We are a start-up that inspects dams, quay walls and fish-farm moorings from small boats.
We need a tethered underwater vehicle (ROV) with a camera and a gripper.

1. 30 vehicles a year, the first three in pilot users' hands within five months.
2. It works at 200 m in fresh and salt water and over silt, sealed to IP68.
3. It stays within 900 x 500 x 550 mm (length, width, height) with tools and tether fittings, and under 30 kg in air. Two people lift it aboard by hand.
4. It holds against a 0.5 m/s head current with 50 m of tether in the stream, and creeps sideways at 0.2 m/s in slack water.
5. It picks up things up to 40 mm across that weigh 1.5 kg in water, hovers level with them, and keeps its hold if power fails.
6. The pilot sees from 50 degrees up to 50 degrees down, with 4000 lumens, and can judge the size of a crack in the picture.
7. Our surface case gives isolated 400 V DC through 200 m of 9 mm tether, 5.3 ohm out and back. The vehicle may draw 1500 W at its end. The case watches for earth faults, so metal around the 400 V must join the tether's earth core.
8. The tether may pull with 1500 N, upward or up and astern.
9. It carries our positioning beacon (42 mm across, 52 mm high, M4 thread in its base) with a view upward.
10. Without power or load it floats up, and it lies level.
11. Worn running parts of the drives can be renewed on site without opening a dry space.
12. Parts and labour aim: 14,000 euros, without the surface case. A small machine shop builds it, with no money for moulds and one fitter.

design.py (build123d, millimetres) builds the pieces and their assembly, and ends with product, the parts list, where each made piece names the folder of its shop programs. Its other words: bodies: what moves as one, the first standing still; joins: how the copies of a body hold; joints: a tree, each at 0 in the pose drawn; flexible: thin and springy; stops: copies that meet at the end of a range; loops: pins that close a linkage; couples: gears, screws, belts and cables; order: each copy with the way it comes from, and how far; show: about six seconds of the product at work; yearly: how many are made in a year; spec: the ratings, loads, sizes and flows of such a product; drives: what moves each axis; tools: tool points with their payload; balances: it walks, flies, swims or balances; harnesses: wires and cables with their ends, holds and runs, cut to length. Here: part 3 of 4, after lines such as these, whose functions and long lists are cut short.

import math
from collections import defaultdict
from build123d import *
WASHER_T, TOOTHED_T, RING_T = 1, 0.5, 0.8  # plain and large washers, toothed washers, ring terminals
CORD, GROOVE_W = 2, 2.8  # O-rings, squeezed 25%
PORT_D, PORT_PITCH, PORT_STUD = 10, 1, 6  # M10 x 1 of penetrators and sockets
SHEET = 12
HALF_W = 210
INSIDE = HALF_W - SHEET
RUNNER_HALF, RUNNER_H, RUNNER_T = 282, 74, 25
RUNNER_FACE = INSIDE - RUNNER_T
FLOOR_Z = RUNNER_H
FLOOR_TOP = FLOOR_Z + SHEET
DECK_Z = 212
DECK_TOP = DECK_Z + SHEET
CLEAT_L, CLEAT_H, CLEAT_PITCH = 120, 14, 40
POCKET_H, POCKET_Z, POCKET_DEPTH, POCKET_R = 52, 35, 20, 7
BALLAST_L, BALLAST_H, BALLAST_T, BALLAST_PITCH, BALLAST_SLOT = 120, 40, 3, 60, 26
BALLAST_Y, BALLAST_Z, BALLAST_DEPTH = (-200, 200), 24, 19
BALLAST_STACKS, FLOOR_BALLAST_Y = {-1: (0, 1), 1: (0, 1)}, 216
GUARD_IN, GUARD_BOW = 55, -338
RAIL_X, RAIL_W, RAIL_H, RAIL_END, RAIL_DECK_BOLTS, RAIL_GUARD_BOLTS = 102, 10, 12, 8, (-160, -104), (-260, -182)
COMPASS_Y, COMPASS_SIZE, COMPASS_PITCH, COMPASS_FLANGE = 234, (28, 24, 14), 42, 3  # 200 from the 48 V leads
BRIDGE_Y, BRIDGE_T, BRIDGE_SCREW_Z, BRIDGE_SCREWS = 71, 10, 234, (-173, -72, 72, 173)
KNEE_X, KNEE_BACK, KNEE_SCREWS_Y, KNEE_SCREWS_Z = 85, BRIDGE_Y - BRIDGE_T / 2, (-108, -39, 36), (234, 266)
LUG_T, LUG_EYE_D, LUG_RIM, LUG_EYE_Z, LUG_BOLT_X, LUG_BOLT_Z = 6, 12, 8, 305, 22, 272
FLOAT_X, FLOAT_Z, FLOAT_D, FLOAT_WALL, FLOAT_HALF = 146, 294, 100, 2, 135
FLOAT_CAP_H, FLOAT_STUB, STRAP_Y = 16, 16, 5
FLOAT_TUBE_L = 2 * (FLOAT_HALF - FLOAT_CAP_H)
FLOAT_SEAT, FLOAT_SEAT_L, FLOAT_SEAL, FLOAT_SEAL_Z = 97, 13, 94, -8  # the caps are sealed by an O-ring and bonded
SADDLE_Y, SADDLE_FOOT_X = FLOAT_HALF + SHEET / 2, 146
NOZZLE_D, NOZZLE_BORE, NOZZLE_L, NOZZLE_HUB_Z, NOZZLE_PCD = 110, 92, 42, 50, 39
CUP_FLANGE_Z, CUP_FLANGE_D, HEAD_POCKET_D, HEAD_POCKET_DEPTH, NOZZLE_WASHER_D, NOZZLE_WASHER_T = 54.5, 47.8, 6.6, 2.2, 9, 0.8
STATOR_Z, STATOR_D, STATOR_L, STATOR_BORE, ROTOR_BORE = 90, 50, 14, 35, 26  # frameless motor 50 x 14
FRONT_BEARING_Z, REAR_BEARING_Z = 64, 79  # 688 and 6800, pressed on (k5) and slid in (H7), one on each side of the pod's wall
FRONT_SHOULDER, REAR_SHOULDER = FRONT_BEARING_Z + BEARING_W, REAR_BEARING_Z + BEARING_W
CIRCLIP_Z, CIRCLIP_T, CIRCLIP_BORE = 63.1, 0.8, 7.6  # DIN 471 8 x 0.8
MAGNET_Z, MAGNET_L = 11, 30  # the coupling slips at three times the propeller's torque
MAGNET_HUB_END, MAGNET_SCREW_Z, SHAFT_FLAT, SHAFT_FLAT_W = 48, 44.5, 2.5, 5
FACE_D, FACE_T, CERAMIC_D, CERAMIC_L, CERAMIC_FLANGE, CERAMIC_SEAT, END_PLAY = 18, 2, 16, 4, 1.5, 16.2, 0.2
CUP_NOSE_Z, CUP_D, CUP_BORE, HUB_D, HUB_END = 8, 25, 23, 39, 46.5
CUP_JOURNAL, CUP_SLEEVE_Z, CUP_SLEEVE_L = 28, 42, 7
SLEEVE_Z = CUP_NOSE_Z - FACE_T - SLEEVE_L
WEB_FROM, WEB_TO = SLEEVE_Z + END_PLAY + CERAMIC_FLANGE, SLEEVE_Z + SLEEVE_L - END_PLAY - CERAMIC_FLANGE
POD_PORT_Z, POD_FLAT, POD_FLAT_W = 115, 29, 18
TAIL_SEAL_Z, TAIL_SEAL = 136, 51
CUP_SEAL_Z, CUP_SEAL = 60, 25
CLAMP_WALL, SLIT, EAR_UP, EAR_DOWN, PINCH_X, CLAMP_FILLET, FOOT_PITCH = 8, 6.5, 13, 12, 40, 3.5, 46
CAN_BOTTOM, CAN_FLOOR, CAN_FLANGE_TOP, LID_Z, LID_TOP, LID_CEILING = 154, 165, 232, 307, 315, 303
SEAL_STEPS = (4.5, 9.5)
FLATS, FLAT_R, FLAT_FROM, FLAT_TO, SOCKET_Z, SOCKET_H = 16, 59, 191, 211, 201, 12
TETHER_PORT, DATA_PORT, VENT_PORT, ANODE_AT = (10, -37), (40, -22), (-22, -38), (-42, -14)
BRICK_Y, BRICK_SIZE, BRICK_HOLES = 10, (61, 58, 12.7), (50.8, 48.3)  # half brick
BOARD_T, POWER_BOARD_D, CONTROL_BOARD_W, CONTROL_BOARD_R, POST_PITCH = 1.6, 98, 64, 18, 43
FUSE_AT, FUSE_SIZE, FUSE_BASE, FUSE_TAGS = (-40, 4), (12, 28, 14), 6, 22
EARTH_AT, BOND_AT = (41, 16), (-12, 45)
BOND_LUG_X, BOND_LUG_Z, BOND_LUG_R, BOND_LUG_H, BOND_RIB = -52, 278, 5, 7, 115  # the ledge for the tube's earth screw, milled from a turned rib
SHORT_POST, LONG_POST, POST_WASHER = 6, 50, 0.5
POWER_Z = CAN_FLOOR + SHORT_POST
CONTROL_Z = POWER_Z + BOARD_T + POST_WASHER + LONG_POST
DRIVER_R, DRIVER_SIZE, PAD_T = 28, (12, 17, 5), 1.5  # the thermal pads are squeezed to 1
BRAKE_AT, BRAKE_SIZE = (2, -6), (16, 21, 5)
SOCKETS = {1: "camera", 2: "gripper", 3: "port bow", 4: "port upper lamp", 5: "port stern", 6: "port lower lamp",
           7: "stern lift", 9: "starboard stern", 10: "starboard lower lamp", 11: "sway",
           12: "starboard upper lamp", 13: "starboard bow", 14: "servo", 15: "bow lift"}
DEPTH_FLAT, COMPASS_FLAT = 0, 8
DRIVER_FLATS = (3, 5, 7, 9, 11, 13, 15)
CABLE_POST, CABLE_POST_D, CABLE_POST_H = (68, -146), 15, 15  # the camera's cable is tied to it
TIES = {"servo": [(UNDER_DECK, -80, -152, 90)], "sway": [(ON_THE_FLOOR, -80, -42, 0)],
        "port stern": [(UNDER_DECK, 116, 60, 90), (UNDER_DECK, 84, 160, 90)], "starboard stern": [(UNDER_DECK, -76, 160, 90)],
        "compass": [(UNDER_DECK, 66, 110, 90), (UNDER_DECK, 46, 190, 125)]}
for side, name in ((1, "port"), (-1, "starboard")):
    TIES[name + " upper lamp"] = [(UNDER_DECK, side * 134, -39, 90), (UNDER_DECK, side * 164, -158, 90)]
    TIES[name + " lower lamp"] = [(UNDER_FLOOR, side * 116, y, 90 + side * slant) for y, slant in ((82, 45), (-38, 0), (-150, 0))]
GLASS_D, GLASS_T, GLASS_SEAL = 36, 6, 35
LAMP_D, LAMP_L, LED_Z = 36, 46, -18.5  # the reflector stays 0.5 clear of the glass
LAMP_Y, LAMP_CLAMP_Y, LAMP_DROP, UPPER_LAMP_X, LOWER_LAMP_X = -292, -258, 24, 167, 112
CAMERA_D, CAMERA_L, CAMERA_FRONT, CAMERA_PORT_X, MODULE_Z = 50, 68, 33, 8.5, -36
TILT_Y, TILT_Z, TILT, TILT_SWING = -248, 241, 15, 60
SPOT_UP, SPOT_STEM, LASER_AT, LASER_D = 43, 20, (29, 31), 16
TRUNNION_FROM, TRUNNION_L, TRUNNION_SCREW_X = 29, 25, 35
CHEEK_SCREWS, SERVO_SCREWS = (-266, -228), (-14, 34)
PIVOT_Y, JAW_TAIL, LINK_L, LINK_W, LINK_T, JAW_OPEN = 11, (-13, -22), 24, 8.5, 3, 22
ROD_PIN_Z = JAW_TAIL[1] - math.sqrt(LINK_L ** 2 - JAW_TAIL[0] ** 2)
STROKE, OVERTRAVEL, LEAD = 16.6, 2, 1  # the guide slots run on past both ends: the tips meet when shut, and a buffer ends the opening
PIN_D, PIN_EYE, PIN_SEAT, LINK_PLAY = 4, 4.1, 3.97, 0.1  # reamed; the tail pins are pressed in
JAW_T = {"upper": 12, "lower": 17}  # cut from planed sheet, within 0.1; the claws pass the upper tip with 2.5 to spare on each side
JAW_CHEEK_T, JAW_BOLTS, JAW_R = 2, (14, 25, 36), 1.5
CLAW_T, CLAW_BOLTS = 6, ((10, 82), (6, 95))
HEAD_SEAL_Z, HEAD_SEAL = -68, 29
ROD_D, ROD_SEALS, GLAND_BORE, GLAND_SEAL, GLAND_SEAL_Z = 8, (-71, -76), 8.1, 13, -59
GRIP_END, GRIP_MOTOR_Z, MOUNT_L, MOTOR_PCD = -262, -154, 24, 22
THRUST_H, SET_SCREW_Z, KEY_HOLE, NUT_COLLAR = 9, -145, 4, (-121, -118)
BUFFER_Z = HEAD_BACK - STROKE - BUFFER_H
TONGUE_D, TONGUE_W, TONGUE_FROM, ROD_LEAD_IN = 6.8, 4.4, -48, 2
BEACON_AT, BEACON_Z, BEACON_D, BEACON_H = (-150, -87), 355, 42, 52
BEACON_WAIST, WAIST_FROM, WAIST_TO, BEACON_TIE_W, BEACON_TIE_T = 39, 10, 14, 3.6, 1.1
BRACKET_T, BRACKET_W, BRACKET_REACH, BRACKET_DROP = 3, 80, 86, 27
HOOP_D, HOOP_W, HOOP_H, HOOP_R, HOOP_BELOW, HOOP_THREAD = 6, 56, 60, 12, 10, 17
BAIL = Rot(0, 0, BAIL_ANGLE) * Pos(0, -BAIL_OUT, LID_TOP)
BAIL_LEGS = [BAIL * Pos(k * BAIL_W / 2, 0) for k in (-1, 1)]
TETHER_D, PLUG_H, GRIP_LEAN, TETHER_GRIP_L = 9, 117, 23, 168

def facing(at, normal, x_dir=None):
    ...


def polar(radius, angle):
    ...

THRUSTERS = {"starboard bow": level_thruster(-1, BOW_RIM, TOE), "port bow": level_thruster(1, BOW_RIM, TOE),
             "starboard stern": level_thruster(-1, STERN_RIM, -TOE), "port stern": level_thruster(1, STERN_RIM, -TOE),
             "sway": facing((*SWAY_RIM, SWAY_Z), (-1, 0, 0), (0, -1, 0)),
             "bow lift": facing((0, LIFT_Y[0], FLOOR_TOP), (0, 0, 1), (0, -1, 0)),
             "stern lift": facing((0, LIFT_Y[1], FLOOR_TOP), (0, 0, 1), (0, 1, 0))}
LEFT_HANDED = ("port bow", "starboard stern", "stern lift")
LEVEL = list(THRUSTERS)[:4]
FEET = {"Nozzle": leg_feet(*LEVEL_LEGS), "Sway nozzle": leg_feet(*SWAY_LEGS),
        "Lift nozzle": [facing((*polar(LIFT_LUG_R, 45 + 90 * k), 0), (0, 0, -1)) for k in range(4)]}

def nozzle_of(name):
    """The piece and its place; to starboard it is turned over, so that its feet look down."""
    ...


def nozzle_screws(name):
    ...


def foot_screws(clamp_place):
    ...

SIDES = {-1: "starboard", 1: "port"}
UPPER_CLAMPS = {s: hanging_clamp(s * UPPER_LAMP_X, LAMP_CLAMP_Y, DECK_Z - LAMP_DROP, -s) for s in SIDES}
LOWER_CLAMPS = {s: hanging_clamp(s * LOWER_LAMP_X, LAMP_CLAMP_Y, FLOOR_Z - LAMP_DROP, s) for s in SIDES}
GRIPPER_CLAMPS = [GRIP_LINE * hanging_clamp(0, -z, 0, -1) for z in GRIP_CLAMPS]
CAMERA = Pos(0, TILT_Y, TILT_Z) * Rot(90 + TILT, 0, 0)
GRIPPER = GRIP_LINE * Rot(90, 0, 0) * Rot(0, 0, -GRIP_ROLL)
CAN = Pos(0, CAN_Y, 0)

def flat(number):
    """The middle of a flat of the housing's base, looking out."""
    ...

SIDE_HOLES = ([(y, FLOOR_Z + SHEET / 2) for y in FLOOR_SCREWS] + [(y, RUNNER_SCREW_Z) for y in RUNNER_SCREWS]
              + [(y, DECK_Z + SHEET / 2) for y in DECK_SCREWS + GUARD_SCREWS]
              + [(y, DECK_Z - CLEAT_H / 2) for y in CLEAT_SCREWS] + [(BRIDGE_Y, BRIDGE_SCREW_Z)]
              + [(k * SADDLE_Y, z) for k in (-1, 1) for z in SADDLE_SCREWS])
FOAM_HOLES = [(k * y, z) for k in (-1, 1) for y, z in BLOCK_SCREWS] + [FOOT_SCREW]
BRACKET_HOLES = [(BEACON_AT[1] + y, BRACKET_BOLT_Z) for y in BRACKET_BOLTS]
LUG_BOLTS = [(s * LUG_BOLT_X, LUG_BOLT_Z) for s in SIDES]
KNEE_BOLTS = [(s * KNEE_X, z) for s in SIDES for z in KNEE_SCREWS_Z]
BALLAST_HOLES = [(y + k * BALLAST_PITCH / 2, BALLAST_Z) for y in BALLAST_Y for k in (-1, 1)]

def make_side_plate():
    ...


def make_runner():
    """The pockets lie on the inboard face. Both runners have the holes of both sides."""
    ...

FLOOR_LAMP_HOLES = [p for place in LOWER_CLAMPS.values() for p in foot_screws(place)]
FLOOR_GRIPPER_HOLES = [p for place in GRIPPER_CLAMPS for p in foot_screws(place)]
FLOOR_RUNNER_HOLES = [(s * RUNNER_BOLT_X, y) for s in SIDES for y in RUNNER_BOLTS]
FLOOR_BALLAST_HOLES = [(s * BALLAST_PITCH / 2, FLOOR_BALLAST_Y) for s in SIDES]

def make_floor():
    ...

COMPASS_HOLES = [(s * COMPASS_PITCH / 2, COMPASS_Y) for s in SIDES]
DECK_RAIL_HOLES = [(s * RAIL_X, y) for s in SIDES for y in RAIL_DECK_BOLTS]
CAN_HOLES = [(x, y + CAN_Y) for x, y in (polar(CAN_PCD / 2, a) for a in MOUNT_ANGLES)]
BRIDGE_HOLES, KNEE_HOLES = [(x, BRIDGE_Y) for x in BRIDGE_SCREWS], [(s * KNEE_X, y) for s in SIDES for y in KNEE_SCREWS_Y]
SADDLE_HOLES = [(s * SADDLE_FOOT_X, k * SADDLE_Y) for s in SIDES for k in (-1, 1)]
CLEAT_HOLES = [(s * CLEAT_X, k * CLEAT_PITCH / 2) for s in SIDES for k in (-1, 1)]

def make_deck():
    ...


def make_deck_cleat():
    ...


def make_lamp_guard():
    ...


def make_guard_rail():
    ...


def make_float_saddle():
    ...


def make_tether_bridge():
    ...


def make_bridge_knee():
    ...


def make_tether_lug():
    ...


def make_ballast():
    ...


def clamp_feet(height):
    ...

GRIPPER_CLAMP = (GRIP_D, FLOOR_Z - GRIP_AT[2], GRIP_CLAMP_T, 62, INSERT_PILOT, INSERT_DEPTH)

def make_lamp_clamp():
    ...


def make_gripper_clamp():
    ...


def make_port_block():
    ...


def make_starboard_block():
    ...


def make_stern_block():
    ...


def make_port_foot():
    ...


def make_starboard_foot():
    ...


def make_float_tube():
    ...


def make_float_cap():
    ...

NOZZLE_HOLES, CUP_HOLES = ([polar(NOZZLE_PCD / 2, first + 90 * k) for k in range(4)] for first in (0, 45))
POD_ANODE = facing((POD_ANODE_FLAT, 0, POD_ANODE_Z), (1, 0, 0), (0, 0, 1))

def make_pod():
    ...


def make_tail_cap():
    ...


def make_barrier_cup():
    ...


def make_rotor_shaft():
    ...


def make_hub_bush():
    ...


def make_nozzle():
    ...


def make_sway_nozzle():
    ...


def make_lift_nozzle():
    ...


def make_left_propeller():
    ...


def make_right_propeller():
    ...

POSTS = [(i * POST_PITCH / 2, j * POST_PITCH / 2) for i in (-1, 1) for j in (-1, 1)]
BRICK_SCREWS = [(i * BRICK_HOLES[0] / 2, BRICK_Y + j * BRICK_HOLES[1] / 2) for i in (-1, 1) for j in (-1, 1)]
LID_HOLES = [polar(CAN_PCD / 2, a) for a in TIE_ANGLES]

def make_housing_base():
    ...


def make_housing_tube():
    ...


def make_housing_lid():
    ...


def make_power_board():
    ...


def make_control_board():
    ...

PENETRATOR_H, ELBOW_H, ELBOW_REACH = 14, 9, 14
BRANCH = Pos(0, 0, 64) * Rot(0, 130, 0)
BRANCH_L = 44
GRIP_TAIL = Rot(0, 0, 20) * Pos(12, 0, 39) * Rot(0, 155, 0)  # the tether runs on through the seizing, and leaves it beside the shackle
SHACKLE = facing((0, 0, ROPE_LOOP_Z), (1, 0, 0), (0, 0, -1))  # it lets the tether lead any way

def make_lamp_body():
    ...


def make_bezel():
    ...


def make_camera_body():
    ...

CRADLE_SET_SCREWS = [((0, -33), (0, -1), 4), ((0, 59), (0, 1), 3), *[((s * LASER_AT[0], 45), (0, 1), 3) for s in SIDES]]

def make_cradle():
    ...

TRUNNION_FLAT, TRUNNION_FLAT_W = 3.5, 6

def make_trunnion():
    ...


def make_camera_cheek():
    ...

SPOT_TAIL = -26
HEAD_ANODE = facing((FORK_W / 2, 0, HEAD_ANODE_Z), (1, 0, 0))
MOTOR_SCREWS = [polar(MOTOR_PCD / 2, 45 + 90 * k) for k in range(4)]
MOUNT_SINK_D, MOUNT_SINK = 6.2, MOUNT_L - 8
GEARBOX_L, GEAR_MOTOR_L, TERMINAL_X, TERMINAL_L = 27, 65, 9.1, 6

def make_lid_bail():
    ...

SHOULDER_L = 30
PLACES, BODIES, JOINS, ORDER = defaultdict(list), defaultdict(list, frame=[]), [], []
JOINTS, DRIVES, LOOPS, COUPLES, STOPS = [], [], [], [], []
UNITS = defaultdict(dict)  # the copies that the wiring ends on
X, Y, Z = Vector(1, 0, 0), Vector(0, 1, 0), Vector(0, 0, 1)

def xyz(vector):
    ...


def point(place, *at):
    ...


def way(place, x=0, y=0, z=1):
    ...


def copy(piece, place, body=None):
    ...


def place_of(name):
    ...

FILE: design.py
class Bench:
    """A sub-assembly; its steps are listed as its pieces are put."""

    def __init__(self, name=None, body=None):
        self.name, self.body, self.steps = name, body, [] if name else ORDER

    def step(self, names, come=None, travel=40, **words):
        self.steps.append({"put": names, **({"from": xyz(come), "travel": travel} if come else {}), **words})

    def put(self, piece, place, come=None, travel=40, body=None, join=None, **words):
        name = copy(piece, place, body or self.body)
        self.step([name], come, travel, **words)
        if join:
            JOINS.append([name, *join])
        return name

    def drive(self, piece, places, travel=35, body=None):
        """Screws, nuts and fittings go in along their own axes."""
        return [self.put(piece, place, way(place), travel, body) for place in places]

    def take(self, other, come=None, travel=80):
        self.steps.append({"group": other.name, "steps": other.steps})
        self.step(["@" + other.name], come, travel)

    def screw_down(self, places, piece="Mount screw", washer="Large washer"):
        self.drive(washer, places, 15)
        self.drive(piece, [place * Pos(0, 0, WASHER_T) for place in places], 15 if piece == "Lock nut" else 40)

    def clamp(self, piece, place, held, come, travel):
        self.put(piece, place, come, travel, join=(held, "clamp"))
        self.screw_down([place * facing((PINCH_X, EAR_UP, 0), Y)], "Long bolt", "Washer")
        self.screw_down([place * facing((PINCH_X, -EAR_DOWN, 0), -Y)], "Lock nut", "Washer")

    def earth(self, place):
        """A toothed washer on bare metal, the wire's ring, and its screw."""
        self.drive("Earth washer", [place])
        return self.drive("Earth screw", [place * Pos(0, 0, TOOTHED_T + RING_T)])[0]


def upward(points, z):
    return [facing((x, y, z), -Z) for x, y in points]


def downward(points, z):
    return [Pos(x, y, z) for x, y in points]


def thruster(name):
    at, unit = THRUSTERS[name], UNITS[name]
    aft, rotor, prop = way(at), name + " rotor", name + " propeller"
    station = lambda z: at * Pos(0, 0, z)
    reverse = lambda z, x=0, y=0: at * Pos(x, y, z) * Rot(180, 0, 0)

    spindle = Bench(rotor, rotor)
    shaft = spindle.put("Rotor shaft", at)
    magnets = spindle.put("Motor rotor", station(STATOR_Z), aft, join=(shaft, "glue"))
    rear, front = ([copy(size + " bearing inner", station(z), rotor), copy(size + " bearing outer", station(z))]
                   for size, z in (("Rear", REAR_BEARING_Z), ("Front", FRONT_BEARING_Z)))
    spindle.step(rear, -aft, 70)

    bench = Bench(name + " thruster")
    pod = unit["pod"] = bench.put("Pod", at)
    bench.take(spindle, aft, 130)
    bench.put("Wave washer", station(FRONT_SHOULDER), -aft, 60)
    bench.step(front, -aft, 55)
    JOINS.extend([inner, shaft, "press"] for inner, outer in (rear, front))
    bench.put("Circlip", station(CIRCLIP_Z), -aft, 50, rotor, (shaft, "snap"))
    stator, unit["windings"] = copy("Stator", station(STATOR_Z)), copy("Windings", station(STATOR_Z))
    bench.step([stator, unit["windings"]], aft, 65)
    JOINS.append([stator, pod, "glue"])
    unit["outlet"], = bench.drive("Elbow", [at * facing((POD_FLAT, 0, POD_PORT_Z), X, Z) * Rot(0, 0, ELBOW_TURN[name])])
    bench.drive("Small anode", [at * POD_ANODE])
    inner_half = bench.put("Magnet rotor", at, -aft, body=rotor)
    bench.drive("Small set screw", [at * facing((SHAFT_FLAT + 4, 0, MAGNET_SCREW_Z), X)], 20, rotor)

    barrier = Bench(name + " barrier")
    cup = barrier.put("Barrier cup", at)
    barrier.put("Cup sleeve", station(CUP_SLEEVE_Z), -aft, 60, join=(cup, "glue"))
    barrier.put("Cup seal", station(CUP_SEAL_Z), aft)
    bench.take(barrier, -aft, 60)
    bench.drive("Cup screw", [reverse(CUP_FLANGE_Z, x, y) for x, y in CUP_HOLES], 75)
    duct, (piece, place) = Bench(name + " duct"), nozzle_of(name)
    duct.put(piece, place)
    duct.drive("Insert", [place * foot for foot in FEET[piece]])
    bench.take(duct, -aft, 75)
    for piece, z in (("Nozzle washer", NOZZLE_HUB_Z), ("Nozzle screw", NOZZLE_HUB_Z - NOZZLE_WASHER_T)):
        bench.drive(piece, [reverse(z, x, y) for x, y in NOZZLE_HOLES], 75)
    bench.put("Thrust ring", station(CUP_NOSE_Z - FACE_T), -aft)
    bench.put("Spindle sleeve", station(SLEEVE_Z), -aft)

    wheel = Bench(prop, prop)
    hub = wheel.put("Left propeller" if name in LEFT_HANDED else "Right propeller", at)
    wheel.put("Ceramic bush", reverse(WEB_FROM), -aft, join=(hub, "glue"))
    wheel.put("Ceramic bush", station(WEB_TO), aft, 50, join=(hub, "glue"))
    outer_half = wheel.put("Magnet ring", station(MAGNET_Z), aft, join=(hub, "glue"))
    wheel.put("Hub bush", at, aft, join=(hub, "glue"))
    bench.take(wheel, -aft, 60)
    bench.drive("Thrust ring", [reverse(SLEEVE_Z)])
    bench.screw_down([reverse(SLEEVE_Z - FACE_T)], "Propeller screw", "Propeller washer")

    tail = Bench(name + " tail")
    tail.put("White tail cap" if name in LEVEL else "Black tail cap", at)
    tail.put("Tail seal", station(TAIL_SEAL_Z), -aft)
    bench.take(tail, aft, 40)

    JOINTS.extend({"name": body, "type": "hinge", "on": "frame", "moves": body, "at": point(at), "axis": xyz(aft)} for body in (prop, rotor))
    COUPLES.append({"follows": rotor, "drive": prop, "ratio": 1, "between": [inner_half, outer_half]})
    DRIVES.append({"joint": prop, "by": [stator, magnets], "rated": 0.38, "peak": 0.38, "speed": 3800 * 6})  # at the driver's 4 A
    return bench


ELBOW_TURN = {"starboard bow": 90, "port bow": -90, "starboard stern": 90, "port stern": -90, "sway": 0, "bow lift": 90, "stern lift": 90}


def close_front(bench, at):
    bench.put("Glass seal", at * Pos(0, 0, -GLASS_T / 2), way(at))
    bench.put("Glass", at * Pos(0, 0, -GLASS_T), way(at))
    bench.put("Camera bezel" if bench.body else "Lamp bezel", at, way(at))


def lamp(name, x, z, clamp_place):
    at, bench, unit = Pos(x, LAMP_Y, z) * Rot(90, 0, 0), Bench(name), UNITS[name]
    body = bench.put("Lamp body", at)
    unit["outlet"], = bench.drive("Penetrator", [at * facing((0, 0, -LAMP_L), -Z, X)])
    unit["led"] = bench.put("LED", at * Pos(0, 0, LED_Z), -Y, join=(body, "glue"))
    bench.put("Reflector", at * Pos(0, 0, LED_Z), -Y, join=(unit["led"], "glue"))
    close_front(bench, at)
    bench.clamp("Lamp clamp", clamp_place, body, Y, 50)
    return bench


def camera_head():
    at, ahead, unit = CAMERA * Pos(0, 0, CAMERA_FRONT), way(CAMERA), UNITS["camera"]
    bench = Bench("camera head", "camera")
    body = bench.put("Camera body", at)
    bench.put("Cradle", CAMERA, -ahead, 60)
    unit["outlet"], unit["spot outlet"] = bench.drive("Elbow", [at * facing((s * CAMERA_PORT_X, 0, -CAMERA_L), -Z, Y) for s in (1, -1)])
    bench.put("Camera module", at * Pos(0, 0, MODULE_Z), ahead, 45, join=(body, "glue"))
    close_front(bench, at)
    bench.step([copy(piece, CAMERA * Pos(0, SPOT_UP), "camera") for piece in ("Spot head", "Spot stem")], ahead, 70)
    bench.drive("Laser", [CAMERA * Pos(s * LASER_AT[0], LASER_AT[1]) for s in SIDES], 60)
    bench.drive("Trunnion", [CAMERA * facing((s * TRUNNION_FROM, 0, 0), X * s, Z) for s in SIDES])
    bench.drive("Set screw", [CAMERA * Pos(s * TRUNNION_SCREW_X, 0, TRUNNION_FLAT + 6) for s in SIDES], 15)
    for p, normal, d in CRADLE_SET_SCREWS:
        bench.drive("Set screw" if d == 3 else "Camera set screw", [CAMERA * facing((*p, 0), (*normal, 0))], 15)
    return bench


def upright(side, x, thickness=SHEET):
    """A plate drawn as (y, z) whose outboard face is x from the centre line."""
    return Plane.YZ.offset(side * x - thickness * (side > 0)).location


def guard(side):
    bench = Bench(SIDES[side] + " guard")
    bench.put("Lamp guard", Pos(0, 0, DECK_Z) if side > 0 else Pos(0, 0, DECK_TOP) * Rot(0, 180, 0))
    bench.take(lamp(SIDES[side] + " upper lamp", side * UPPER_LAMP_X, DECK_Z - LAMP_DROP, UPPER_CLAMPS[side]), -Z)
    bench.drive("Frame screw", downward(foot_screws(UPPER_CLAMPS[side]), DECK_TOP))
    inward, face = X * -side, side * (GUARD_IN - SHEET)
    cheek = bench.put("Camera cheek", upright(side, GUARD_IN), inward)
    bench.put("Bush", facing((face, TILT_Y, TILT_Z), inward), inward, join=(cheek, "press"))
    bench.drive("Frame screw", [facing((face, y, DECK_Z + SHEET / 2), inward) for y in CHEEK_SCREWS])
    return bench


SERVO = facing((-GUARD_IN, TILT_Y, TILT_Z), X, Y)


def bow():
    bench = Bench("bow")
    bench.take(camera_head())
    for side in SIDES:
        bench.take(guard(side), X * side, 40)
    case, output = copy("Servo", SERVO), copy("Servo output", CAMERA * facing((-GUARD_IN, 0, 0), X, Z), "camera")
    bench.step([case, output], -X, 20)
    bench.drive("Short cap screw", [SERVO * facing((x, 0, -3), -Z) for x in SERVO_SCREWS], 50)
    JOINTS.append({"name": "tilt", "type": "hinge", "on": "frame", "moves": "camera", "at": point(CAMERA),
                   "axis": [-1, 0, 0], "range": [TILT - TILT_SWING, TILT + TILT_SWING]})
    DRIVES.append({"joint": "tilt", "by": [case, output], "rated": 0.5, "peak": 1, "speed": 60})
    return bench


JAW_PARTS = {"upper": ("Tail pin", 16, "Jaw screw"), "lower": ("Long tail pin", 20, "Long jaw screw")}


def gripper():
    at, ahead, across = GRIPPER, way(GRIPPER), way(GRIPPER, 1, 0, 0)
    station = lambda z: at * Pos(0, 0, z)

    motor = Bench("gripper drive")
    case, shaft = copy("Gearbox", station(GRIP_MOTOR_Z)), copy("Gear motor shaft", station(GRIP_MOTOR_Z), "screw")
    motor.step([case, copy("Gear motor", station(GRIP_MOTOR_Z)), shaft])
    spindle = Bench("gripper spindle", "screw")
    lead_nut = spindle.put("Lead nut", at)
    for k, z in zip((-1, 1), NUT_COLLAR):
        seat = at * facing((0, 0, z + k * THRUST_H), Z * -k)
        races = [copy("Thrust race", seat), copy("Thrust washer", seat * facing((0, 0, THRUST_H), -Z), "screw"), copy("Thrust balls", seat, "screw")]
        spindle.step(races, ahead * k)
        JOINS.append([races[1], lead_nut, "press"])
    motor.put("Motor mount", station(GRIP_MOTOR_Z), ahead)
    motor.drive("Short cap screw", [at * Pos(x, y, GRIP_MOTOR_Z + MOUNT_L - MOUNT_SINK) for x, y in MOTOR_SCREWS])
    motor.take(spindle, ahead, 30)
    motor.drive("Small set screw", [at * facing((6.5, 0, SET_SCREW_Z), X)], 20, "screw")

    gland = Bench("gland")
    gland.put("Rod gland", at)
    gland.put("Gland seal", station(GLAND_SEAL_Z), ahead)
    for z in ROD_SEALS:
        gland.put("Rod seal", station(z), -ahead)
    rod = Bench("push rod", "rod")
    push_rod = rod.put("Push rod", at)
    buffer = rod.put("Buffer", station(BUFFER_Z), ahead, 75, join=(push_rod, "glue"))
    head = Bench("gripper head")
    head.put("Gripper head", at)
    head.put("Head seal", station(HEAD_SEAL_Z), -ahead)
    head.take(gland, -ahead, 40)
    head.take(rod, -ahead, 70)

    def pivot(y, z, body=None):
        head.drive("Shoulder screw", [at * facing((-SHOULDER_L / 2, y, z), -X)], body=body)
        head.drive("Small lock nut", [at * facing((SHOULDER_L / 2, y, z), X)], body=body)

    # each jaw has a link on both sides of the rod's tongue, so that nothing twists the rod
    tongs = Bench("jaws")
    for side, name, link_x in ((1, "upper", TONGUE_W / 2 + LINK_PLAY), (-1, "lower", TONGUE_W / 2 + LINK_T + 2 * LINK_PLAY)):
        half = at * Rot(0, 0, 90 - 90 * side)
        layer = lambda x, y=0, z=0: half * Plane.YZ.offset(x).location * Pos(y, z)
        out, jaw_body = across * side, name + " jaw"
        face, (pin_piece, pin_l, bolt) = JAW_T[name] / 2, JAW_PARTS[name]
        wide = face + JAW_CHEEK_T
        jaw = Bench(jaw_body, jaw_body)
        jaw.put(name.capitalize() + " jaw", layer(-face))
        cheeks = [jaw.put("Jaw cheek", layer(-wide), -out), jaw.put("Jaw cheek", layer(face), out)]
        bolts = [(bolt, wide, side * PIVOT_Y, z) for z in JAW_BOLTS]
        if side < 0:
            jaw.put("Claw", layer(face), out)
            jaw.put("Claw", layer(-face - CLAW_T), -out)
            bolts += [("Claw screw", face + CLAW_T, -y, z) for y, z in CLAW_BOLTS]
        for piece, x, y, z in bolts:
            jaw.drive(piece, [at * facing((-x, y, z), -X)])
            jaw.drive("Small lock nut", [at * facing((x, y, z), X)])
        tongs.take(jaw, way(half, 0, 1, 0), 50)
        slant = math.degrees(math.atan2(JAW_TAIL[1] - ROD_PIN_Z, JAW_TAIL[0]))
        links = {f"{name} link {n}": x for n, x in enumerate((-link_x - LINK_T, link_x), 1)}
        for link, x in links.items():
            tongs.put("Jaw link", layer(x, JAW_TAIL[0] / 2, (JAW_TAIL[1] + ROD_PIN_Z) / 2) * Rot(0, 0, slant), -ahead, body=link)
        tail_pin = tongs.put(pin_piece, layer(-pin_l / 2, *JAW_TAIL), out, body=jaw_body)
        JOINS.extend([tail_pin, cheek, "press"] for cheek in cheeks)
        JOINTS.append({"name": jaw_body, "type": "hinge", "on": "frame", "moves": jaw_body, "at": point(half, 0, PIVOT_Y, 0), "axis": xyz(-out), "range": [0, JAW_OPEN]})
        for link in links:
            JOINTS.append({"name": link, "type": "hinge", "on": jaw_body, "moves": link, "at": point(half, 0, *JAW_TAIL), "axis": xyz(out)})
            LOOPS.append({"between": [link, "rod"], "at": point(at, 0, 0, ROD_PIN_Z), "axis": xyz(out)})
    head.take(tongs, ahead, 60)
    for k in (-1, 1):
        head.put("Pivot spacer", at * facing((k * (JAW_T["upper"] / 2 + JAW_CHEEK_T), PIVOT_Y, 0), X * k), way(at, *Y), 20)
    for side in SIDES:
        pivot(side * PIVOT_Y, 0)
    pivot(0, ROD_PIN_Z, "rod")
    head.drive("Small anode", [at * HEAD_ANODE])
    STOPS.append({"joint": "rod", "at": 0, "between": ["Upper jaw-1", "Lower jaw-1"]})
    STOPS.append({"joint": "rod", "at": STROKE, "between": [buffer, "Rod gland-1"]})

    bench = Bench("gripper")
    tube = bench.put("Gripper tube", at)
    for place, come in zip(GRIPPER_CLAMPS, (ahead, -ahead)):
        bench.clamp("Gripper clamp", place, tube, come, 120)
        bench.drive("Insert", [place * foot for foot in clamp_feet(GRIPPER_CLAMP[1])])
    UNITS["gripper"]["outlet"], = bench.drive("Penetrator", [at * facing((0, 0, GRIP_END), -Z, X)])
    bench.take(motor, ahead, 170)
    bench.put("Lock ring", at, ahead, 70)
    bench.take(head, ahead, 75)

    JOINTS.append({"name": "grip", "type": "hinge", "on": "frame", "moves": "screw", "at": point(at), "axis": xyz(-ahead), "range": [0, 360 * STROKE / LEAD]})
    JOINTS.append({"name": "rod", "type": "slide", "on": "frame", "moves": "rod", "at": point(at), "axis": xyz(ahead), "range": [0, STROKE]})
    COUPLES.append({"follows": "rod", "drive": "grip", "ratio": LEAD / 360, "between": [push_rod, lead_nut]})
    DRIVES.append({"joint": "grip", "by": [case, shaft], "rated": 0.2, "peak": 0.3, "speed": 220 * 6})
    return bench


def housing():
    bench = Bench("electronics housing")
    base = bench.put("Housing base", CAN)
    bench.drive("Short standoff", [CAN * p for p in downward(POSTS, CAN_FLOOR)], 100)
    under = [("Motor driver", CAN * Rot(0, 0, k * 360 / FLATS) * Pos(0, -DRIVER_R, POWER_Z)) for k in DRIVER_FLATS]
    under.append(("Brake resistor", CAN * Pos(*BRAKE_AT, POWER_Z)))
    for piece, place in under:
        bench.put("Thermal pad", place * Pos(0, 0, PAD_T - SHORT_POST), Z, 100, join=(base, "glue"))
    for number, name in {**SOCKETS, COMPASS_FLAT: "compass"}.items():
        UNITS[name]["socket"], = bench.drive("Socket", [CAN * flat(number)])
    bench.drive("Depth sensor", [CAN * flat(DEPTH_FLAT)])
    power = Bench("power board")
    board = power.put("Power board", CAN * Pos(0, 0, POWER_Z))
    for piece, place in under:
        power.put(piece, place, -Z, join=(board, "solder"))
    bench.take(power, Z, 100)
    for piece, z in (("Post washer", 0), ("Long standoff", POST_WASHER)):
        bench.drive(piece, [CAN * p for p in downward(POSTS, POWER_Z + BOARD_T + z)], 100)
    bench.put("Control board", CAN * Pos(0, 0, CONTROL_Z), Z)
    bench.drive("Board screw", [CAN * p for p in downward(POSTS, CONTROL_Z + BOARD_T)])
    for step in SEAL_STEPS:
        bench.put("Housing seal", CAN * Pos(0, 0, CAN_FLANGE_TOP + step), Z)
    bench.put("Housing tube", CAN, Z)
    UNITS["earth"]["tube"] = bench.earth(CAN * Pos(BOND_LUG_X, 0, BOND_LUG_Z))

    lid = Bench("lid")
    lid.put("Housing lid", CAN)
    for step in SEAL_STEPS:
        lid.put("Housing seal", CAN * Pos(0, 0, LID_Z - step), -Z)
    lid.drive("Tether socket", [CAN * Pos(*TETHER_PORT, LID_TOP)])
    UNITS["data"]["outlet"], = lid.drive("Socket", [CAN * Pos(*DATA_PORT, LID_TOP)])
    lid.drive("Vent plug", [CAN * Pos(*VENT_PORT, LID_TOP)])
    lid.drive("Anode", [CAN * Pos(*ANODE_AT, LID_TOP)])
    bail = Bench("bail")
    bail.put("Lid bail", CAN * BAIL)
    for leg in BAIL_LEGS:
        bail.put("Bail nut", CAN * leg, -Z)
    lid.take(bail, Z)
    lid.drive("Bail nut", [CAN * leg * facing((0, 0, LID_Z - LID_TOP), -Z) for leg in BAIL_LEGS])
    lid.put("Converter", CAN * Pos(0, BRICK_Y, LID_CEILING), -Z)
    lid.drive("Cap screw", [CAN * p for p in upward(BRICK_SCREWS, LID_CEILING - 10)])
    lid.put("Fuse holder", CAN * Pos(*FUSE_AT, LID_CEILING), -Z)
    lid.drive("Short cap screw", [CAN * p for p in upward([FUSE_AT], LID_CEILING - FUSE_BASE)])
    UNITS["earth"]["tether"], UNITS["earth"]["lid"] = (lid.earth(CAN * p) for p in upward([EARTH_AT, BOND_AT], LID_CEILING))
    bench.take(lid, Z, 45)
    for piece, z in (("Tie washer", 0), ("Tie screw", TOOTHED_T)):
        bench.drive(piece, [CAN * p for p in downward(LID_HOLES, LID_TOP + z)], 100)
    return bench


def athwart(y, side=1, thickness=SHEET):
    """A plate drawn as (x, z), centred on y; turned round for starboard."""
    return Pos(0, y, 0) * Rot(0, 0, 90 - 90 * side) * Plane.XZ.offset(-thickness / 2).location


def float_unit(side):
    bench, middle = Bench(SIDES[side] + " float"), Pos(side * FLOAT_X, 0, FLOAT_Z)
    tube = bench.put("Float tube", middle * facing((0, -FLOAT_TUBE_L / 2, 0), Y))
    bench.put("Float strap", middle * facing((0, STRAP_Y, 0), Y, -Z), join=(tube, "tie"), in_place="tied")
    for end, saddle in ((-1, "Bow saddle"), (1, "Stern saddle")):
        cap, at = Bench(f"{bench.name} {saddle.split()[0].lower()} cap"), middle * facing((0, end * FLOAT_TUBE_L / 2, 0), Y * end)
        cap.put("Float cap", at, join=(tube, "glue"))
        cap.put("Float seal", at * Pos(0, 0, FLOAT_SEAL_Z), Y * -end)
        bench.take(cap, Y * end, 40)
        bench.put(saddle, athwart(end * SADDLE_Y, side), Y * end)
    return bench


LUG_Y = BRIDGE_Y + (BRIDGE_T + LUG_T) / 2
TETHER_GRIP = Pos(0, LUG_Y, LUG_EYE_Z) * Rot(0, -GRIP_LEAN, 0)


def deck():
    bench = Bench("deck")
    bench.put("Deck", Pos(0, 0, DECK_Z))
    for side in SIDES:
        bench.put("Deck cleat", upright(side, INSIDE, RUNNER_T) * Pos(0, DECK_Z - CLEAT_H / 2), -Z)
        bench.put("Guard rail", Pos(side * RAIL_X, 0, DECK_TOP), Z)
    bench.drive("Long bolt", downward(CLEAT_HOLES, DECK_TOP), 40)
    bench.screw_down(upward(CLEAT_HOLES, DECK_Z - CLEAT_H), "Lock nut", "Washer")
    bench.screw_down(upward(DECK_RAIL_HOLES, DECK_Z))
    bench.put("Compass", Pos(0, COMPASS_Y, DECK_Z), -Z)
    bench.drive("Frame bolt", upward(COMPASS_HOLES, DECK_Z - COMPASS_FLANGE))
    bench.screw_down(downward(COMPASS_HOLES, DECK_TOP), "Lock nut", "Washer")
    anchor = Bench("tether anchor")
    anchor.put("Tether bridge", athwart(BRIDGE_Y, 1, BRIDGE_T))
    anchor.put("Tether lug", athwart(LUG_Y, 1, LUG_T), Y)
    anchor.drive("Frame bolt", [facing((x, LUG_Y + LUG_T / 2, z), Y) for x, z in LUG_BOLTS])
    anchor.drive("Lock nut", [facing((x, KNEE_BACK, z), -Y) for x, z in LUG_BOLTS])
    for side in SIDES:
        anchor.put("Bridge knee", upright(side, KNEE_X + SHEET / 2), -Y)
    anchor.drive("Frame screw", [facing((x, KNEE_BACK + BRIDGE_T, z), Y) for x, z in KNEE_BOLTS])
    bench.take(anchor, Z)
    bench.drive("Frame bolt", upward(BRIDGE_HOLES, DECK_Z))
    bench.drive("Frame screw", upward(KNEE_HOLES, DECK_Z))
    bench.take(housing(), -Y, 240)
    bench.drive("Short frame screw", upward(CAN_HOLES, DECK_Z))
    bench.put("Cable post", Pos(*CABLE_POST, DECK_TOP), Z)
    bench.screw_down(upward([CABLE_POST], DECK_Z), "Long bolt", "Washer")
    bench.drive("Lock nut", downward([CABLE_POST], DECK_TOP + CABLE_POST_H))
    bench.take(bow(), -Y, 150)
    bench.screw_down(upward([(s * RAIL_X, y) for s in SIDES for y in RAIL_GUARD_BOLTS], DECK_Z))
    for side in SIDES:
        bench.take(float_unit(side), Z, 130)
    bench.drive("Frame screw", upward(SADDLE_HOLES, DECK_Z))
    return bench


def runner(side):
    bench, inward = Bench(SIDES[side] + " runner"), X * -side
    bench.put("Runner", facing((side * INSIDE, 0, 0), inward, Y * -side))
    bench.drive("Insert", [facing((side * RUNNER_FACE, *hole), inward) for hole in BALLAST_HOLES])
    return bench


def trim(bench, side):
    inward = X * -side
    for y, count in zip(BALLAST_Y, BALLAST_STACKS[side]):
        for layer in range(count):
            bench.put("Ballast", facing((side * (RUNNER_FACE - layer * BALLAST_T), y, BALLAST_Z), inward, Y), inward)
        holes = [hole for hole in BALLAST_HOLES if count and hole[0] * y > 0]
        bench.screw_down([facing((side * (RUNNER_FACE - count * BALLAST_T), *hole), inward) for hole in holes], "Short frame screw")


def skid():
    bench = Bench("skid")
    bench.put("Floor", Pos(0, 0, FLOOR_Z))
    for side in SIDES:
        bench.take(runner(side), -Z)
    bench.screw_down(downward(FLOOR_RUNNER_HOLES, FLOOR_TOP), "Long bolt")
    for piece, drop in (("Large washer", 0), ("Lock nut", WASHER_T)):
        for place in upward(FLOOR_RUNNER_HOLES, POCKET_Z + POCKET_H / 2 - drop):
            bench.put(piece, place, path=[[0, 0, -12], [math.copysign(20, -place.position.X), 0, 0]])
    for side in SIDES:
        bench.take(lamp(SIDES[side] + " lower lamp", side * LOWER_LAMP_X, FLOOR_Z - LAMP_DROP, LOWER_CLAMPS[side]), -Z)
    bench.drive("Frame screw", downward(FLOOR_LAMP_HOLES, FLOOR_TOP))
    for name in THRUSTERS:
        bench.take(thruster(name), Z, 200)
        bench.screw_down(upward(nozzle_screws(name), FLOOR_Z))
    bench.take(gripper(), -Z)
    bench.screw_down(downward(FLOOR_GRIPPER_HOLES, FLOOR_TOP))
    bench.put("Ballast", Pos(0, FLOOR_BALLAST_Y, FLOOR_Z - BALLAST_T), -Z)
    bench.screw_down(upward(FLOOR_BALLAST_HOLES, FLOOR_Z - BALLAST_T), "Frame bolt")
    bench.screw_down(downward(FLOOR_BALLAST_HOLES, FLOOR_TOP), "Lock nut", "Washer")
    for side in SIDES:
        trim(bench, side)
    return bench


def side_unit(side):
    bench, out = Bench(SIDES[side] + " side"), X * side
    bench.put("Side plate", upright(side, HALF_W))
    if side < 0:
        beacon, at = Bench("beacon"), Pos(*BEACON_AT, BEACON_Z)
        legs = [(BEACON_AT[0] + k * HOOP_W / 2, BEACON_AT[1]) for k in (-1, 1)]
        beacon.put("Beacon bracket", Pos(-INSIDE, BEACON_AT[1], BEACON_Z))
        body = beacon.put("Beacon", at, Z)
        beacon.put("Beacon tie", at * Pos(0, 0, WAIST_FROM), join=(body, "tie"), in_place="tied")
        beacon.drive("Button screw", upward([BEACON_AT], BEACON_Z - BRACKET_T))
        hoop = Bench("hoop")
        hoop.put("Beacon hoop", at)
        for place in downward(legs, BEACON_Z):
            hoop.put("Hoop nut", place, -Z)
        beacon.take(hoop, Z)
        beacon.drive("Hoop nut", upward(legs, BEACON_Z - BRACKET_T))
        bench.take(beacon, X)
        bench.drive("Frame bolt", [facing((-HALF_W, y, z), out) for y, z in BRACKET_HOLES])
        bench.drive("Lock nut", [facing((BRACKET_T - INSIDE, y, z), X) for y, z in BRACKET_HOLES], 11)
    return bench


def vehicle():
    bench = Bench()

    def side_screws(side, holes):
        for y, z in holes:
            bench.drive("Frame bolt" if y == BRIDGE_Y else "Frame screw", [facing((side * HALF_W, y, z), X * side)])

    bench.take(skid())
    bench.take(side_unit(1), X)
    side_screws(1, [h for h in SIDE_HOLES if h[1] < FLOOR_TOP])
    bench.take(deck(), Z, 300)
    side_screws(1, [h for h in SIDE_HOLES if h[1] > FLOOR_TOP])
    bench.take(side_unit(-1), -X, 120)
    side_screws(-1, SIDE_HOLES)
    for name in SIDES.values():
        bench.put(name.capitalize() + " foot", Pos(0, 0, DECK_TOP), Z, 150)
        bench.put(name.capitalize() + " block", Pos(), Z, 120)
    bench.put("Stern block", Pos(), Z, 120)
    for piece, x in (("Block washer", HALF_W), ("Block screw", HALF_W + 1.6)):
        bench.drive(piece, [facing((side * x, y, z), X * side) for side in SIDES for y, z in FOAM_HOLES], 60)
    shackle = bench.put("Soft shackle", TETHER_GRIP * SHACKLE, join=("Tether lug-1", "tie"), in_place="tied")
    JOINS.append([shackle, bench.put("Tether grip", TETHER_GRIP, in_place="tied"), "tie"])
    bench.put("Tether plug", CAN * Pos(*TETHER_PORT, LID_TOP), Z)


vehicle()

# ================================================================ wiring
# Rails: 400 V, isolated, from the surface case by the tether; its stop button opens the tether contactor, which cuts all drives.
#   At 3.8 A, the most that it draws, 200 m of tether lose 20 V. A 6.3 A time-lag fuse under the lid guards the 400 V leads.
#   The tether's third core earths the lid for the case's earth-fault monitor; a wire bonds the tube, and the tie screws the base.
#   48 V 36 A from the converter under the lid: 25.4 A at full thrust with everything on, 29.6 A with every driver at its limit.
#   The converter's own trip at 40 A guards it, the 48 V leads, their plugs and the power board's planes; each branch has its fuse.
#   Above 54 V, U4 and Q2 switch the brake resistor on, which takes 16 A from braking motors. U4 has its own reference and divider,
#   and owes nothing to the 3.3 V rail. Should Q2 stay on, fuse F11 opens after 35 ms, at 27 J of the resistor's 50;
#   the thrusters are ramped down in 0.4 s, and all seven then return 5 J.
#   12 V 3 A from U1 (2.1 A are drawn) and 3.3 V 0.5 A from U3 (0.16 A), both on the power board.
# Thrusters, 3.4 A each at full thrust, limited to 4 A: a fused driver module on the power board, a pigtail to its socket, a three-core cable.
# Lamps, 0.25 A each: fuse F9 and dimmer Q1. Gripper motor, 0.7 A at its rated torque: bridge U2, which limits it to 1 A and
#   reports the winding's current, also while it chops. The processor stops it after 0.1 s above 0.85 A when it shuts, or above 0.5 A
#   on the buffer, which is its home, and after 6 s in any case; it then runs only the other way.
# Tilt servo, 0.5 A, and camera with spot, 0.4 A: 12 V through fuse F10. Depth sensor: I2C, on its own lead.
# Compass, 0.02 A: serial, on its own cable, behind a switch on the control board that limits its feed to 0.1 A at most.
# Isolated RS-485 with its common, and video, leave the control board by a socket in the lid and join the tether in its plug.
LINK_NETS = [*[f"PWM{n}" for n in range(1, 8)], "SERVO", "DIM", "IN1", "IN2", "TEMP", "SDA", "SCL", "VIDEO_P", "VIDEO_N",
             "GRIP_I", "BUS_SENSE", "LEAK", "+3V3", "GND", "GND"]
LINK_REF, INLET_REF = f"J{FLATS + 1}", f"J{COMPASS_FLAT}"
VIDEO = [("VIDEO_P", "yellow", 0.01), ("VIDEO_N", "green", 0.01)]
DATA_CORES = [("COMMON", "grey", 0.01), ("RS485_A", "white", 0.01), ("RS485_B", "brown", 0.01), *VIDEO]
TWELVE_VOLTS = lambda amps: [("HEAD_12V", "red", amps), ("GND", "black", amps)]
LIVE, RETURN, EARTH = ("+400V", "red", 3.8), ("400V_RET", "black", 3.8), ("PE", "green-yellow", 0)
LAMPS = [name for name in SOCKETS.values() if name.endswith("lamp")]
CORES = {**{name: [(f"{name} {phase}".upper().replace(" ", "_"), colour, 4) for phase, colour in zip("UVW", ("brown", "black", "grey"))]
            for name in THRUSTERS},
         **dict.fromkeys(LAMPS, [("LAMP_48V", "brown", 0.25), ("LAMP_RET", "blue", 0.25)]),
         "gripper": [("GRIP_A", "brown", 1), ("GRIP_B", "blue", 1)],
         "servo": [*TWELVE_VOLTS(0.5), ("SERVO", "white", 0.01)],
         "camera": [*TWELVE_VOLTS(0.4), *VIDEO], "spot": TWELVE_VOLTS(0.25),
         "depth": [("+3V3", "red", 0.01), ("GND", "black", 0.01), ("SDA", "white", 0.01), ("SCL", "green", 0.01)],
         "data": DATA_CORES, "tether": [LIVE, RETURN, EARTH, *[(net, colour + " 0.14 mm2", amps) for net, colour, amps in DATA_CORES]],
         "live": [LIVE], "fused": [("400V_FUSED", *LIVE[1:])], "return": [RETURN], "earth": [EARTH],
         "bus": [("GND", "black", 30), ("+48V", "red", 30)],
         "compass": [("COMPASS_3V3", "red", 0.02), ("GND", "black", 0.02), ("COMPASS_RX", "white", 0.01), ("COMPASS_TX", "green", 0.01)],
         "link": [(net, {"+3V3": "red", "GND": "black"}.get(net, "grey"), 0.1) for net in LINK_NETS]}
HARNESSES = []


def header(number):
    return f"J{number or FLATS}"


def end(name, by, at, out, row=None, **words):
    """at, out and row are in the piece's own coordinates."""
    place = place_of(name)
    return {"on": name, "by": by, "at": point(place, *at), "out": xyz(way(place, *out)), **({"row": xyz(way(place, *row))} if row else {}), **words}


def potted(name, pitch, row=X):
    """The dry end of a socket or penetrator, where its cores come out of the potting."""
    return end(name, "lead", (0, 0, -PORT_STUD), -Z, row, pitch=pitch)


def on_header(number):
    """The crimped contacts pass the port first, and are pushed into their housing above the rim."""
    return {"board": "Power board-1", "ref": header(number), "keyed": "numbered sleeves; each stands under its socket", "fitted_in_place": True}


def hairpin(number):
    """A pigtail's slack stands along the wall."""
    return [90, *[point(CAN * flat(number), 0, up, -inward) for up, inward in ((14, 9.5), (30, 9.5), (35, 14), (28, 18.5), (8, 17))]]


def wet_end(name):
    return end(name, "lead", (ELBOW_REACH, 0, ELBOW_H), X) if name.startswith("Elbow") else end(name, "lead", (0, 0, PENETRATOR_H), Z)


def coil(name, radius, near, far, angle, count):
    """Slack that is wound behind a piece: a point at each quarter turn."""
    return [point(place_of(name), *polar(radius, angle + 90 * k), -near - (far - near) * k / (count - 1)) for k in range(count)]


def wires(title, cores, size, a, b, via, after, cover=None):
    run = ["a", *via, "b"]
    HARNESSES.append({"name": title, "after": after, "ends": {"a": a, "b": b}, "runs": [{"via": run, "cover": cover} if cover else run],
                      "wires": [[net, f"a.{n}", f"b.{n}", f"{size} {colour}", amps] for n, (net, colour, amps) in enumerate(CORES[cores], 1)]})


def ties_of(name, d):
    """The camera's loop stands upright above the deck, out of the propellers' reach."""
    if name == "camera":
        return [{"tie": "Cable post-1", "at": point(place_of("Cable post-1"), -(CABLE_POST_D + d) / 2, 0, CABLE_POST_H / 2), "along": [0, 0, 1]}]
    return [{"tie": plate + "-1", "at": [x, y, z + side * d / 2], "along": [*polar(1, angle), 0]}
            for (plate, z, side), x, y, angle in TIES.get(name, ())]


def cable(title, cores, kind, a, b, via):
    """Each TIE in via stands for the cable's next tie."""
    holds = {f"tie {n}": tie for n, tie in enumerate(ties_of(cores, kind[1]), 1)}
    names = iter(holds)
    HARNESSES.append({"name": title, "ends": {"a": a, "b": b}, "holds": holds, "runs": [["a", *[next(names) if v is TIE else v for v in via], "b"]],
                      "cables": [{"kind": kind[0], "d": kind[1], "from": "a", "to": "b",
                                  "cores": [[net, str(n), str(n), *rest] for n, (net, *rest) in enumerate(CORES[cores], 1)]}]})


TIE = object()
MOTOR_CABLE, PAIR_CABLE = ("3x0.5 PUR cable", 5.1), ("2x0.25 PUR cable", 4.2)
CABLES = {"camera": ("4x0.14 twisted pair robot cable", 3.9), "servo": ("3x0.14 PUR cable", 3.7)}
TETHER, DATA_CABLE = ("yellow 3x1.5 600 V tether cable with two twisted pairs and a common", TETHER_D), ("yellow 5x0.14 twisted pair cable", 4.2)
# from the plug to the unit: free lengths, points on the way, ties
ROUTES = {"camera": [68, TIE, 225, [54, -146, 300], [32, -178, 338], [8, -214, 305]],
          "port bow": [62], "starboard bow": [62],
          "port stern": [50, TIE, 110, TIE, 82, [70, 195, 195]],
          "starboard stern": [95, TIE, 80, [-66, 195, 195]],
          "sway": [185, [-122, 28, 180], [-120, -18, 115], TIE, 71],
          "bow lift": [100, [-49, -150, 201]], "stern lift": [118, [52, 132, 201]],
          "servo": [75, TIE, 85, [-82, -195, 213]],
          "gripper": [217, [84, -99, 180], [78, -88, 100], [81, -98, 42]],
          "compass": [105, TIE, 90, TIE, 54],
          **{SIDES[s] + " upper lamp": [50, TIE, 126, TIE, 82] for s in SIDES},
          **{SIDES[s] + " lower lamp": [186, [s * 79, 80, 184], [s * 77, 93, 130], [s * 82, 100, 82], TIE, 125, TIE, 115, TIE, 88] for s in SIDES}}

for number, name in SOCKETS.items():
    copies = UNITS[name]
    plug = end(copies["socket"], f"M8 {max(3, len(CORES[name]))}", (0, 0, SOCKET_H), Z, X, keyed="numbered sleeves and cable lengths")
    far = end("Servo-1", "lead", (30, -4, -33), X) if name == "servo" else wet_end(copies["outlet"])
    cable(name + " cable", name, MOTOR_CABLE if name in THRUSTERS else CABLES.get(name, PAIR_CABLE), plug, far, ROUTES[name])
    size, pitch = ("AWG22 silicone", 1.8) if name in THRUSTERS else ("AWG26", 1.2)
    wires(name + " pigtail", name, size, potted(copies["socket"], pitch), on_header(number), hairpin(number), "@power board")
    if name in THRUSTERS:
        wires(name + " phases", name, size, end(copies["windings"], "solder", (-22, 0, STATOR_L + 4), Z * 3 + X, Y, pitch=pitch),
              potted(copies["outlet"], pitch, way(Rot(0, 0, -ELBOW_TURN[name]), *Y)), [54, point(THRUSTERS[name], -8, 0, 120)], copies["outlet"])
    if name in LAMPS:
        wires(name + " leads", name, size, end(copies["led"], "solder", (0, 0, 0), -Z, X, pitch=4), potted(copies["outlet"], pitch),
              [70, *coil(copies["led"], 9, 5, 16, 0, 6)], copies["outlet"])

wires("depth lead", "depth", "AWG26", potted("Depth sensor-1", 1.2), on_header(DEPTH_FLAT), hairpin(DEPTH_FLAT), "@power board")
cable("compass cable", "compass", CABLES["camera"], end(UNITS["compass"]["socket"], "M8 4", (0, 0, SOCKET_H), Z, X, exit=[0, 0, -1], keyed="the only angled plug"),
      end("Compass-1", "lead", (8, -COMPASS_SIZE[1] / 2, -COMPASS_SIZE[2] / 2), -Y), ROUTES["compass"])
wires("compass pigtail", "compass", "AWG26", potted(UNITS["compass"]["socket"], 1.2), {"board": "Control board-1", "ref": "J4", "fitted_in_place": True},
      [80, point(CAN, -4, 49, 222), point(CAN, -7, 38, 246)], "Board screw-4")
wires("board link", "link", "AWG28", {"board": "Power board-1", "ref": LINK_REF}, {"board": "Control board-1", "ref": "J1", "after": "Board screw-4"},
      [112, point(CAN, -22, -4, 204), point(CAN, -38, -7, 224), point(CAN, -34, -4, 249)], "Long standoff-4", "braid")
# these reach out of the tube's mouth, where they are soldered, and coil behind the motor as it goes in
wires("gripper leads", "gripper", "AWG24 silicone", end("Gear motor-1", "solder", (0, 0, -GEAR_MOTOR_L - TERMINAL_L), -Z, X, pitch=2 * TERMINAL_X),
      potted(UNITS["gripper"]["outlet"], 1.5), [230, *coil("Gear motor-1", 11, 77, 97, 90, 13)], UNITS["gripper"]["outlet"])
for cores, outlet, angle in (("camera", UNITS["camera"]["outlet"], 0), ("spot", UNITS["camera"]["spot outlet"], 180)):
    pads = end("Camera module-1", "solder", (*polar(CAMERA_PORT_X, angle), 0), -Z, Y, pitch=2)
    wires(cores + " leads", cores, "AWG26", pads, potted(outlet, 1.2), [74, *coil("Camera module-1", 11.5, 7, 19, angle + 90, 3)], outlet)
cable("spot cable", "spot", ("2x0.14 PUR cable", 3.5), wet_end(UNITS["camera"]["spot outlet"]), end("Spot stem-1", "lead", (0, 0, SPOT_TAIL), -Z), [42])

socket_lead = lambda x, y: end("Tether socket-1", "lead", (x, y, -12), -Z)
fuse_tag = lambda k: end("Fuse holder-1", "solder", (0, k * FUSE_TAGS / 2, -FUSE_SIZE[2]), -Z)
brick_pin = lambda k: end("Converter-1", "solder", (k * 7, -22, -BRICK_SIZE[2]), -Z)


def earth_ring(stud, out):
    name = UNITS["earth"][stud]
    return {**end(name, "ring M4", (0, 0, -RING_T), X, Z), "out": xyz(out)}


inside = lambda *points: [point(CAN, *p) for p in points]
for core, a, b, length, low in (("live", socket_lead(-4, -2), fuse_tag(-1), 90, (-17, -24, 268)), ("fused", fuse_tag(1), brick_pin(-1), 72, (-24, 2, 264)),
                                ("return", socket_lead(0, 4), brick_pin(1), 54, (8, -23, 274))):
    wires(core + " lead", core, "AWG18 600 V", a, b, [length, *inside(low)], UNITS["earth"]["lid"], "sleeve")
wires("earth lead", "earth", "AWG18 600 V", socket_lead(4, -2), earth_ring("tether", -Y), [72, *inside((30, -27, 286))], UNITS["earth"]["lid"])
# these are coiled, so that the lid lifts clear, and the 48 V plugs are joined and parted by hand above the tube's rim
wires("tube bond", "earth", "AWG18 600 V", earth_ring("lid", X), earth_ring("tube", Y),
      [150, *inside((18, 46, 288), (28, 42, 278), (10, 51, 274), (-30, 43, 281))], UNITS["earth"]["lid"])
inline = lambda out, other: {"by": "XT90", "at": point(CAN, 0, -20, 252), "out": xyz(out), "row": [0, 0, 1], "mates": other + ".b"}
# the 48 V leads are soldered to the loose board, on a preheater, and go into the housing with it
wires("48 V leads", "bus", "6 mm2 silicone", {"board": "Power board-1", "ref": INLET_REF, "out": [0, 0, 1]}, inline(X, "48 V tails"),
      [170, *inside((0, 42, 222), (18, 34, 248), (40, 8, 252))], "Brake resistor-1")
wires("48 V tails", "bus", "6 mm2 silicone", end("Converter-1", "solder", (0, 22, -BRICK_SIZE[2]), -Z, -X, pitch=14), inline(-X, "48 V leads"),
      [115, *inside((-14, 30, 268), (-42, 6, 258))], UNITS["earth"]["lid"])
wires("data leads", "data", "AWG26", potted(UNITS["data"]["outlet"], 1.2), {"board": "Control board-1", "ref": "J2", "fitted_in_place": True},
      [190, *inside((44, -8, 280), (30, 16, 274), (4, 14, 270), (2, -6, 268), (20, -6, 264))], UNITS["earth"]["lid"], "twisted")

cable("data branch", "data", DATA_CABLE, end("Tether plug-1", "mould", point(BRANCH, 0, 0, BRANCH_L), way(BRANCH)),
      end(UNITS["data"]["outlet"], "M8 5", (0, 0, SOCKET_H), Z, Y, exit=[1, 0, 0]),
      [150, [72, -60, 329], [100, -58, 332], [110, -52, 352], [90, -44, 362]])
# The loop passes the seizing and hangs in a bight behind the bridge. This pays out as the grip swings, so that the loop stays slack,
# with an inner radius of over 40, when the tether leads astern or abeam; it is too short to reach the lift propeller
cable("tether loop", "tether", TETHER, end("Tether plug-1", "mould", (0, 0, PLUG_H), Z), end("Tether grip-1", "mould", point(GRIP_TAIL), way(GRIP_TAIL)),
      [530, [1, -24, 468], [-19, 28, 461], [-42, 60, 417], [-50, 71, 335], [-56, 85, 270], [-12, 91, 238], [36, 94, 274], [26, 89, 320]])
cable("tether", "tether", TETHER, end("Tether grip-1", "mould", (0, 0, TETHER_GRIP_L), Z),
      {"by": "open", "at": [-135, 70, 600], "out": [0.55, 0, -0.83]}, [157])


# ================================================================ materials and bought units
HDPE, ACETAL, ALUMINIUM, STAINLESS = "HDPE", "acetal (POM)", "aluminium 6061-T6", "stainless steel 316"
FOAM = "foam"
YELLOW, BLACK, GREY = "#f0d414 plastic", "#17181b plastic", "#2b2e33 plastic"
CERAMIC = "silicon carbide ceramic"
YELLOW_PAINT, BLACK_PAINT = "#f7c400 paint", "#1b1c20 paint"
ANODISED, STEEL = "black anodised", "stainless steel"
MOTOR = "frameless torque motor 50 x 14, bore 26, 0.42 N m"
COUPLING = "coaxial permanent magnet coupling 22 / 34 x 30, 0.97 N m"
GEAR_MOTOR = "planetary gear motor 28 mm, 12 V, 220 rpm, 0.2 N m"
THRUST_BEARING = "thrust ball bearing 51101, 12 x 26 x 9"
TILT_SERVO = "underwater servo 12 V, 1 N m, 250:1, potentiometer, 30 bar"
SPOT = "underwater LED spot 12 V 3 W, 26 mm"


def thread(male, d, pitch, z0, z1, x=0, y=0):
    return {"male": male, "d": d, "pitch": pitch, "from": [x, y, z0], "to": [x, y, z1]}


PORT = thread(True, PORT_D, PORT_PITCH, 0, -PORT_STUD)


def made(folder, material, finish, threads=None):
    return {"folder": folder, "material": material, "finish": finish, **({"threads": threads} if threads else {})}


def unit(name, material, finish, grams, threads=None):
    return {"bought": name, "material": material, "finish": finish, "grams": grams, **({"threads": threads} if threads else {})}


def a4(size):
    return {"bought": size, "material": STAINLESS, "finish": STEEL}


def seal(bore):
    return {"bought": f"ORING {bore}x{CORD}", "material": "rubber NBR"}


def post(height, grams):
    return unit(f"male-female hexagon standoff M3 x {height} + 6, 5.5 across flats, brass", "brass", "brass", grams,
                [thread(True, 3, 0.5, -0.75, -6), thread(False, 3, 0.5, height, max(1.5, height - 6))])


def placed(piece, shape):
    return [place * shape for place in PLACES[piece]]


if __name__ == "__main__":
    assembly = Compound(children=[
        *placed("Side plate", make_side_plate()),  # Side plate
        *placed("Runner", make_runner()),  # Runner
        *placed("Floor", make_floor()),  # Floor
        *placed("Deck", make_deck()),  # Deck
        *placed("Deck cleat", make_deck_cleat()),  # Deck cleat
        *placed("Lamp guard", make_lamp_guard()),  # Lamp guard
        *placed("Guard rail", make_guard_rail()),  # Guard rail
        *placed("Bow saddle", make_float_saddle()),  # Bow saddle
        *placed("Stern saddle", make_float_saddle()),  # Stern saddle
        *placed("Tether bridge", make_tether_bridge()),  # Tether bridge
        *placed("Bridge knee", make_bridge_knee()),  # Bridge knee
        *placed("Tether lug", make_tether_lug()),  # Tether lug
        *placed("Ballast", make_ballast()),  # Ballast
        *placed("Lamp clamp", make_lamp_clamp()),  # Lamp clamp
        *placed("Gripper clamp", make_gripper_clamp()),  # Gripper clamp
        *placed("Port block", make_port_block()),  # Port block
        *placed("Starboard block", make_starboard_block()),  # Starboard block
        *placed("Stern block", make_stern_block()),  # Stern block
        *placed("Port foot", make_port_foot()),  # Port foot
        *placed("Starboard foot", make_starboard_foot()),  # Starboard foot
        *placed("Float tube", make_float_tube()),  # Float tube
        *placed("Float cap", make_float_cap()),  # Float cap
        *placed("Pod", make_pod()),  # Pod
        *placed("White tail cap", make_tail_cap()),  # White tail cap
        *placed("Black tail cap", make_tail_cap()),  # Black tail cap
        *placed("Barrier cup", make_barrier_cup()),  # Barrier cup
        *placed("Rotor shaft", make_rotor_shaft()),  # Rotor shaft
        *placed("Nozzle", make_nozzle()),  # Nozzle
        *placed("Sway nozzle", make_sway_nozzle()),  # Sway nozzle
        *placed("Lift nozzle", make_lift_nozzle()),  # Lift nozzle
        *placed("Right propeller", make_right_propeller()),  # Right propeller
        *placed("Left propeller", make_left_propeller()),  # Left propeller
        *placed("Hub bush", make_hub_bush()),  # Hub bush
        *placed("Housing base", make_housing_base()),  # Housing base
        *placed("Housing tube", make_housing_tube()),  # Housing tube
        *placed("Housing lid", make_housing_lid()),  # Housing lid
        *placed("Lid bail", make_lid_bail()),  # Lid bail
        *placed("Power board", make_power_board()),  # Power board
        *placed("Control board", make_control_board()),  # Control board
        *placed("Lamp body", make_lamp_body()),  # Lamp body
        *placed("Lamp bezel", make_bezel()),  # Lamp bezel
        *placed("Camera bezel", make_bezel()),  # Camera bezel
        *placed("Camera body", make_camera_body()),  # Camera body
        *placed("Cradle", make_cradle()),  # Cradle
        *placed("Trunnion", make_trunnion()),  # Trunnion
        *placed("Camera cheek", make_camera_cheek()),  # Camera cheek
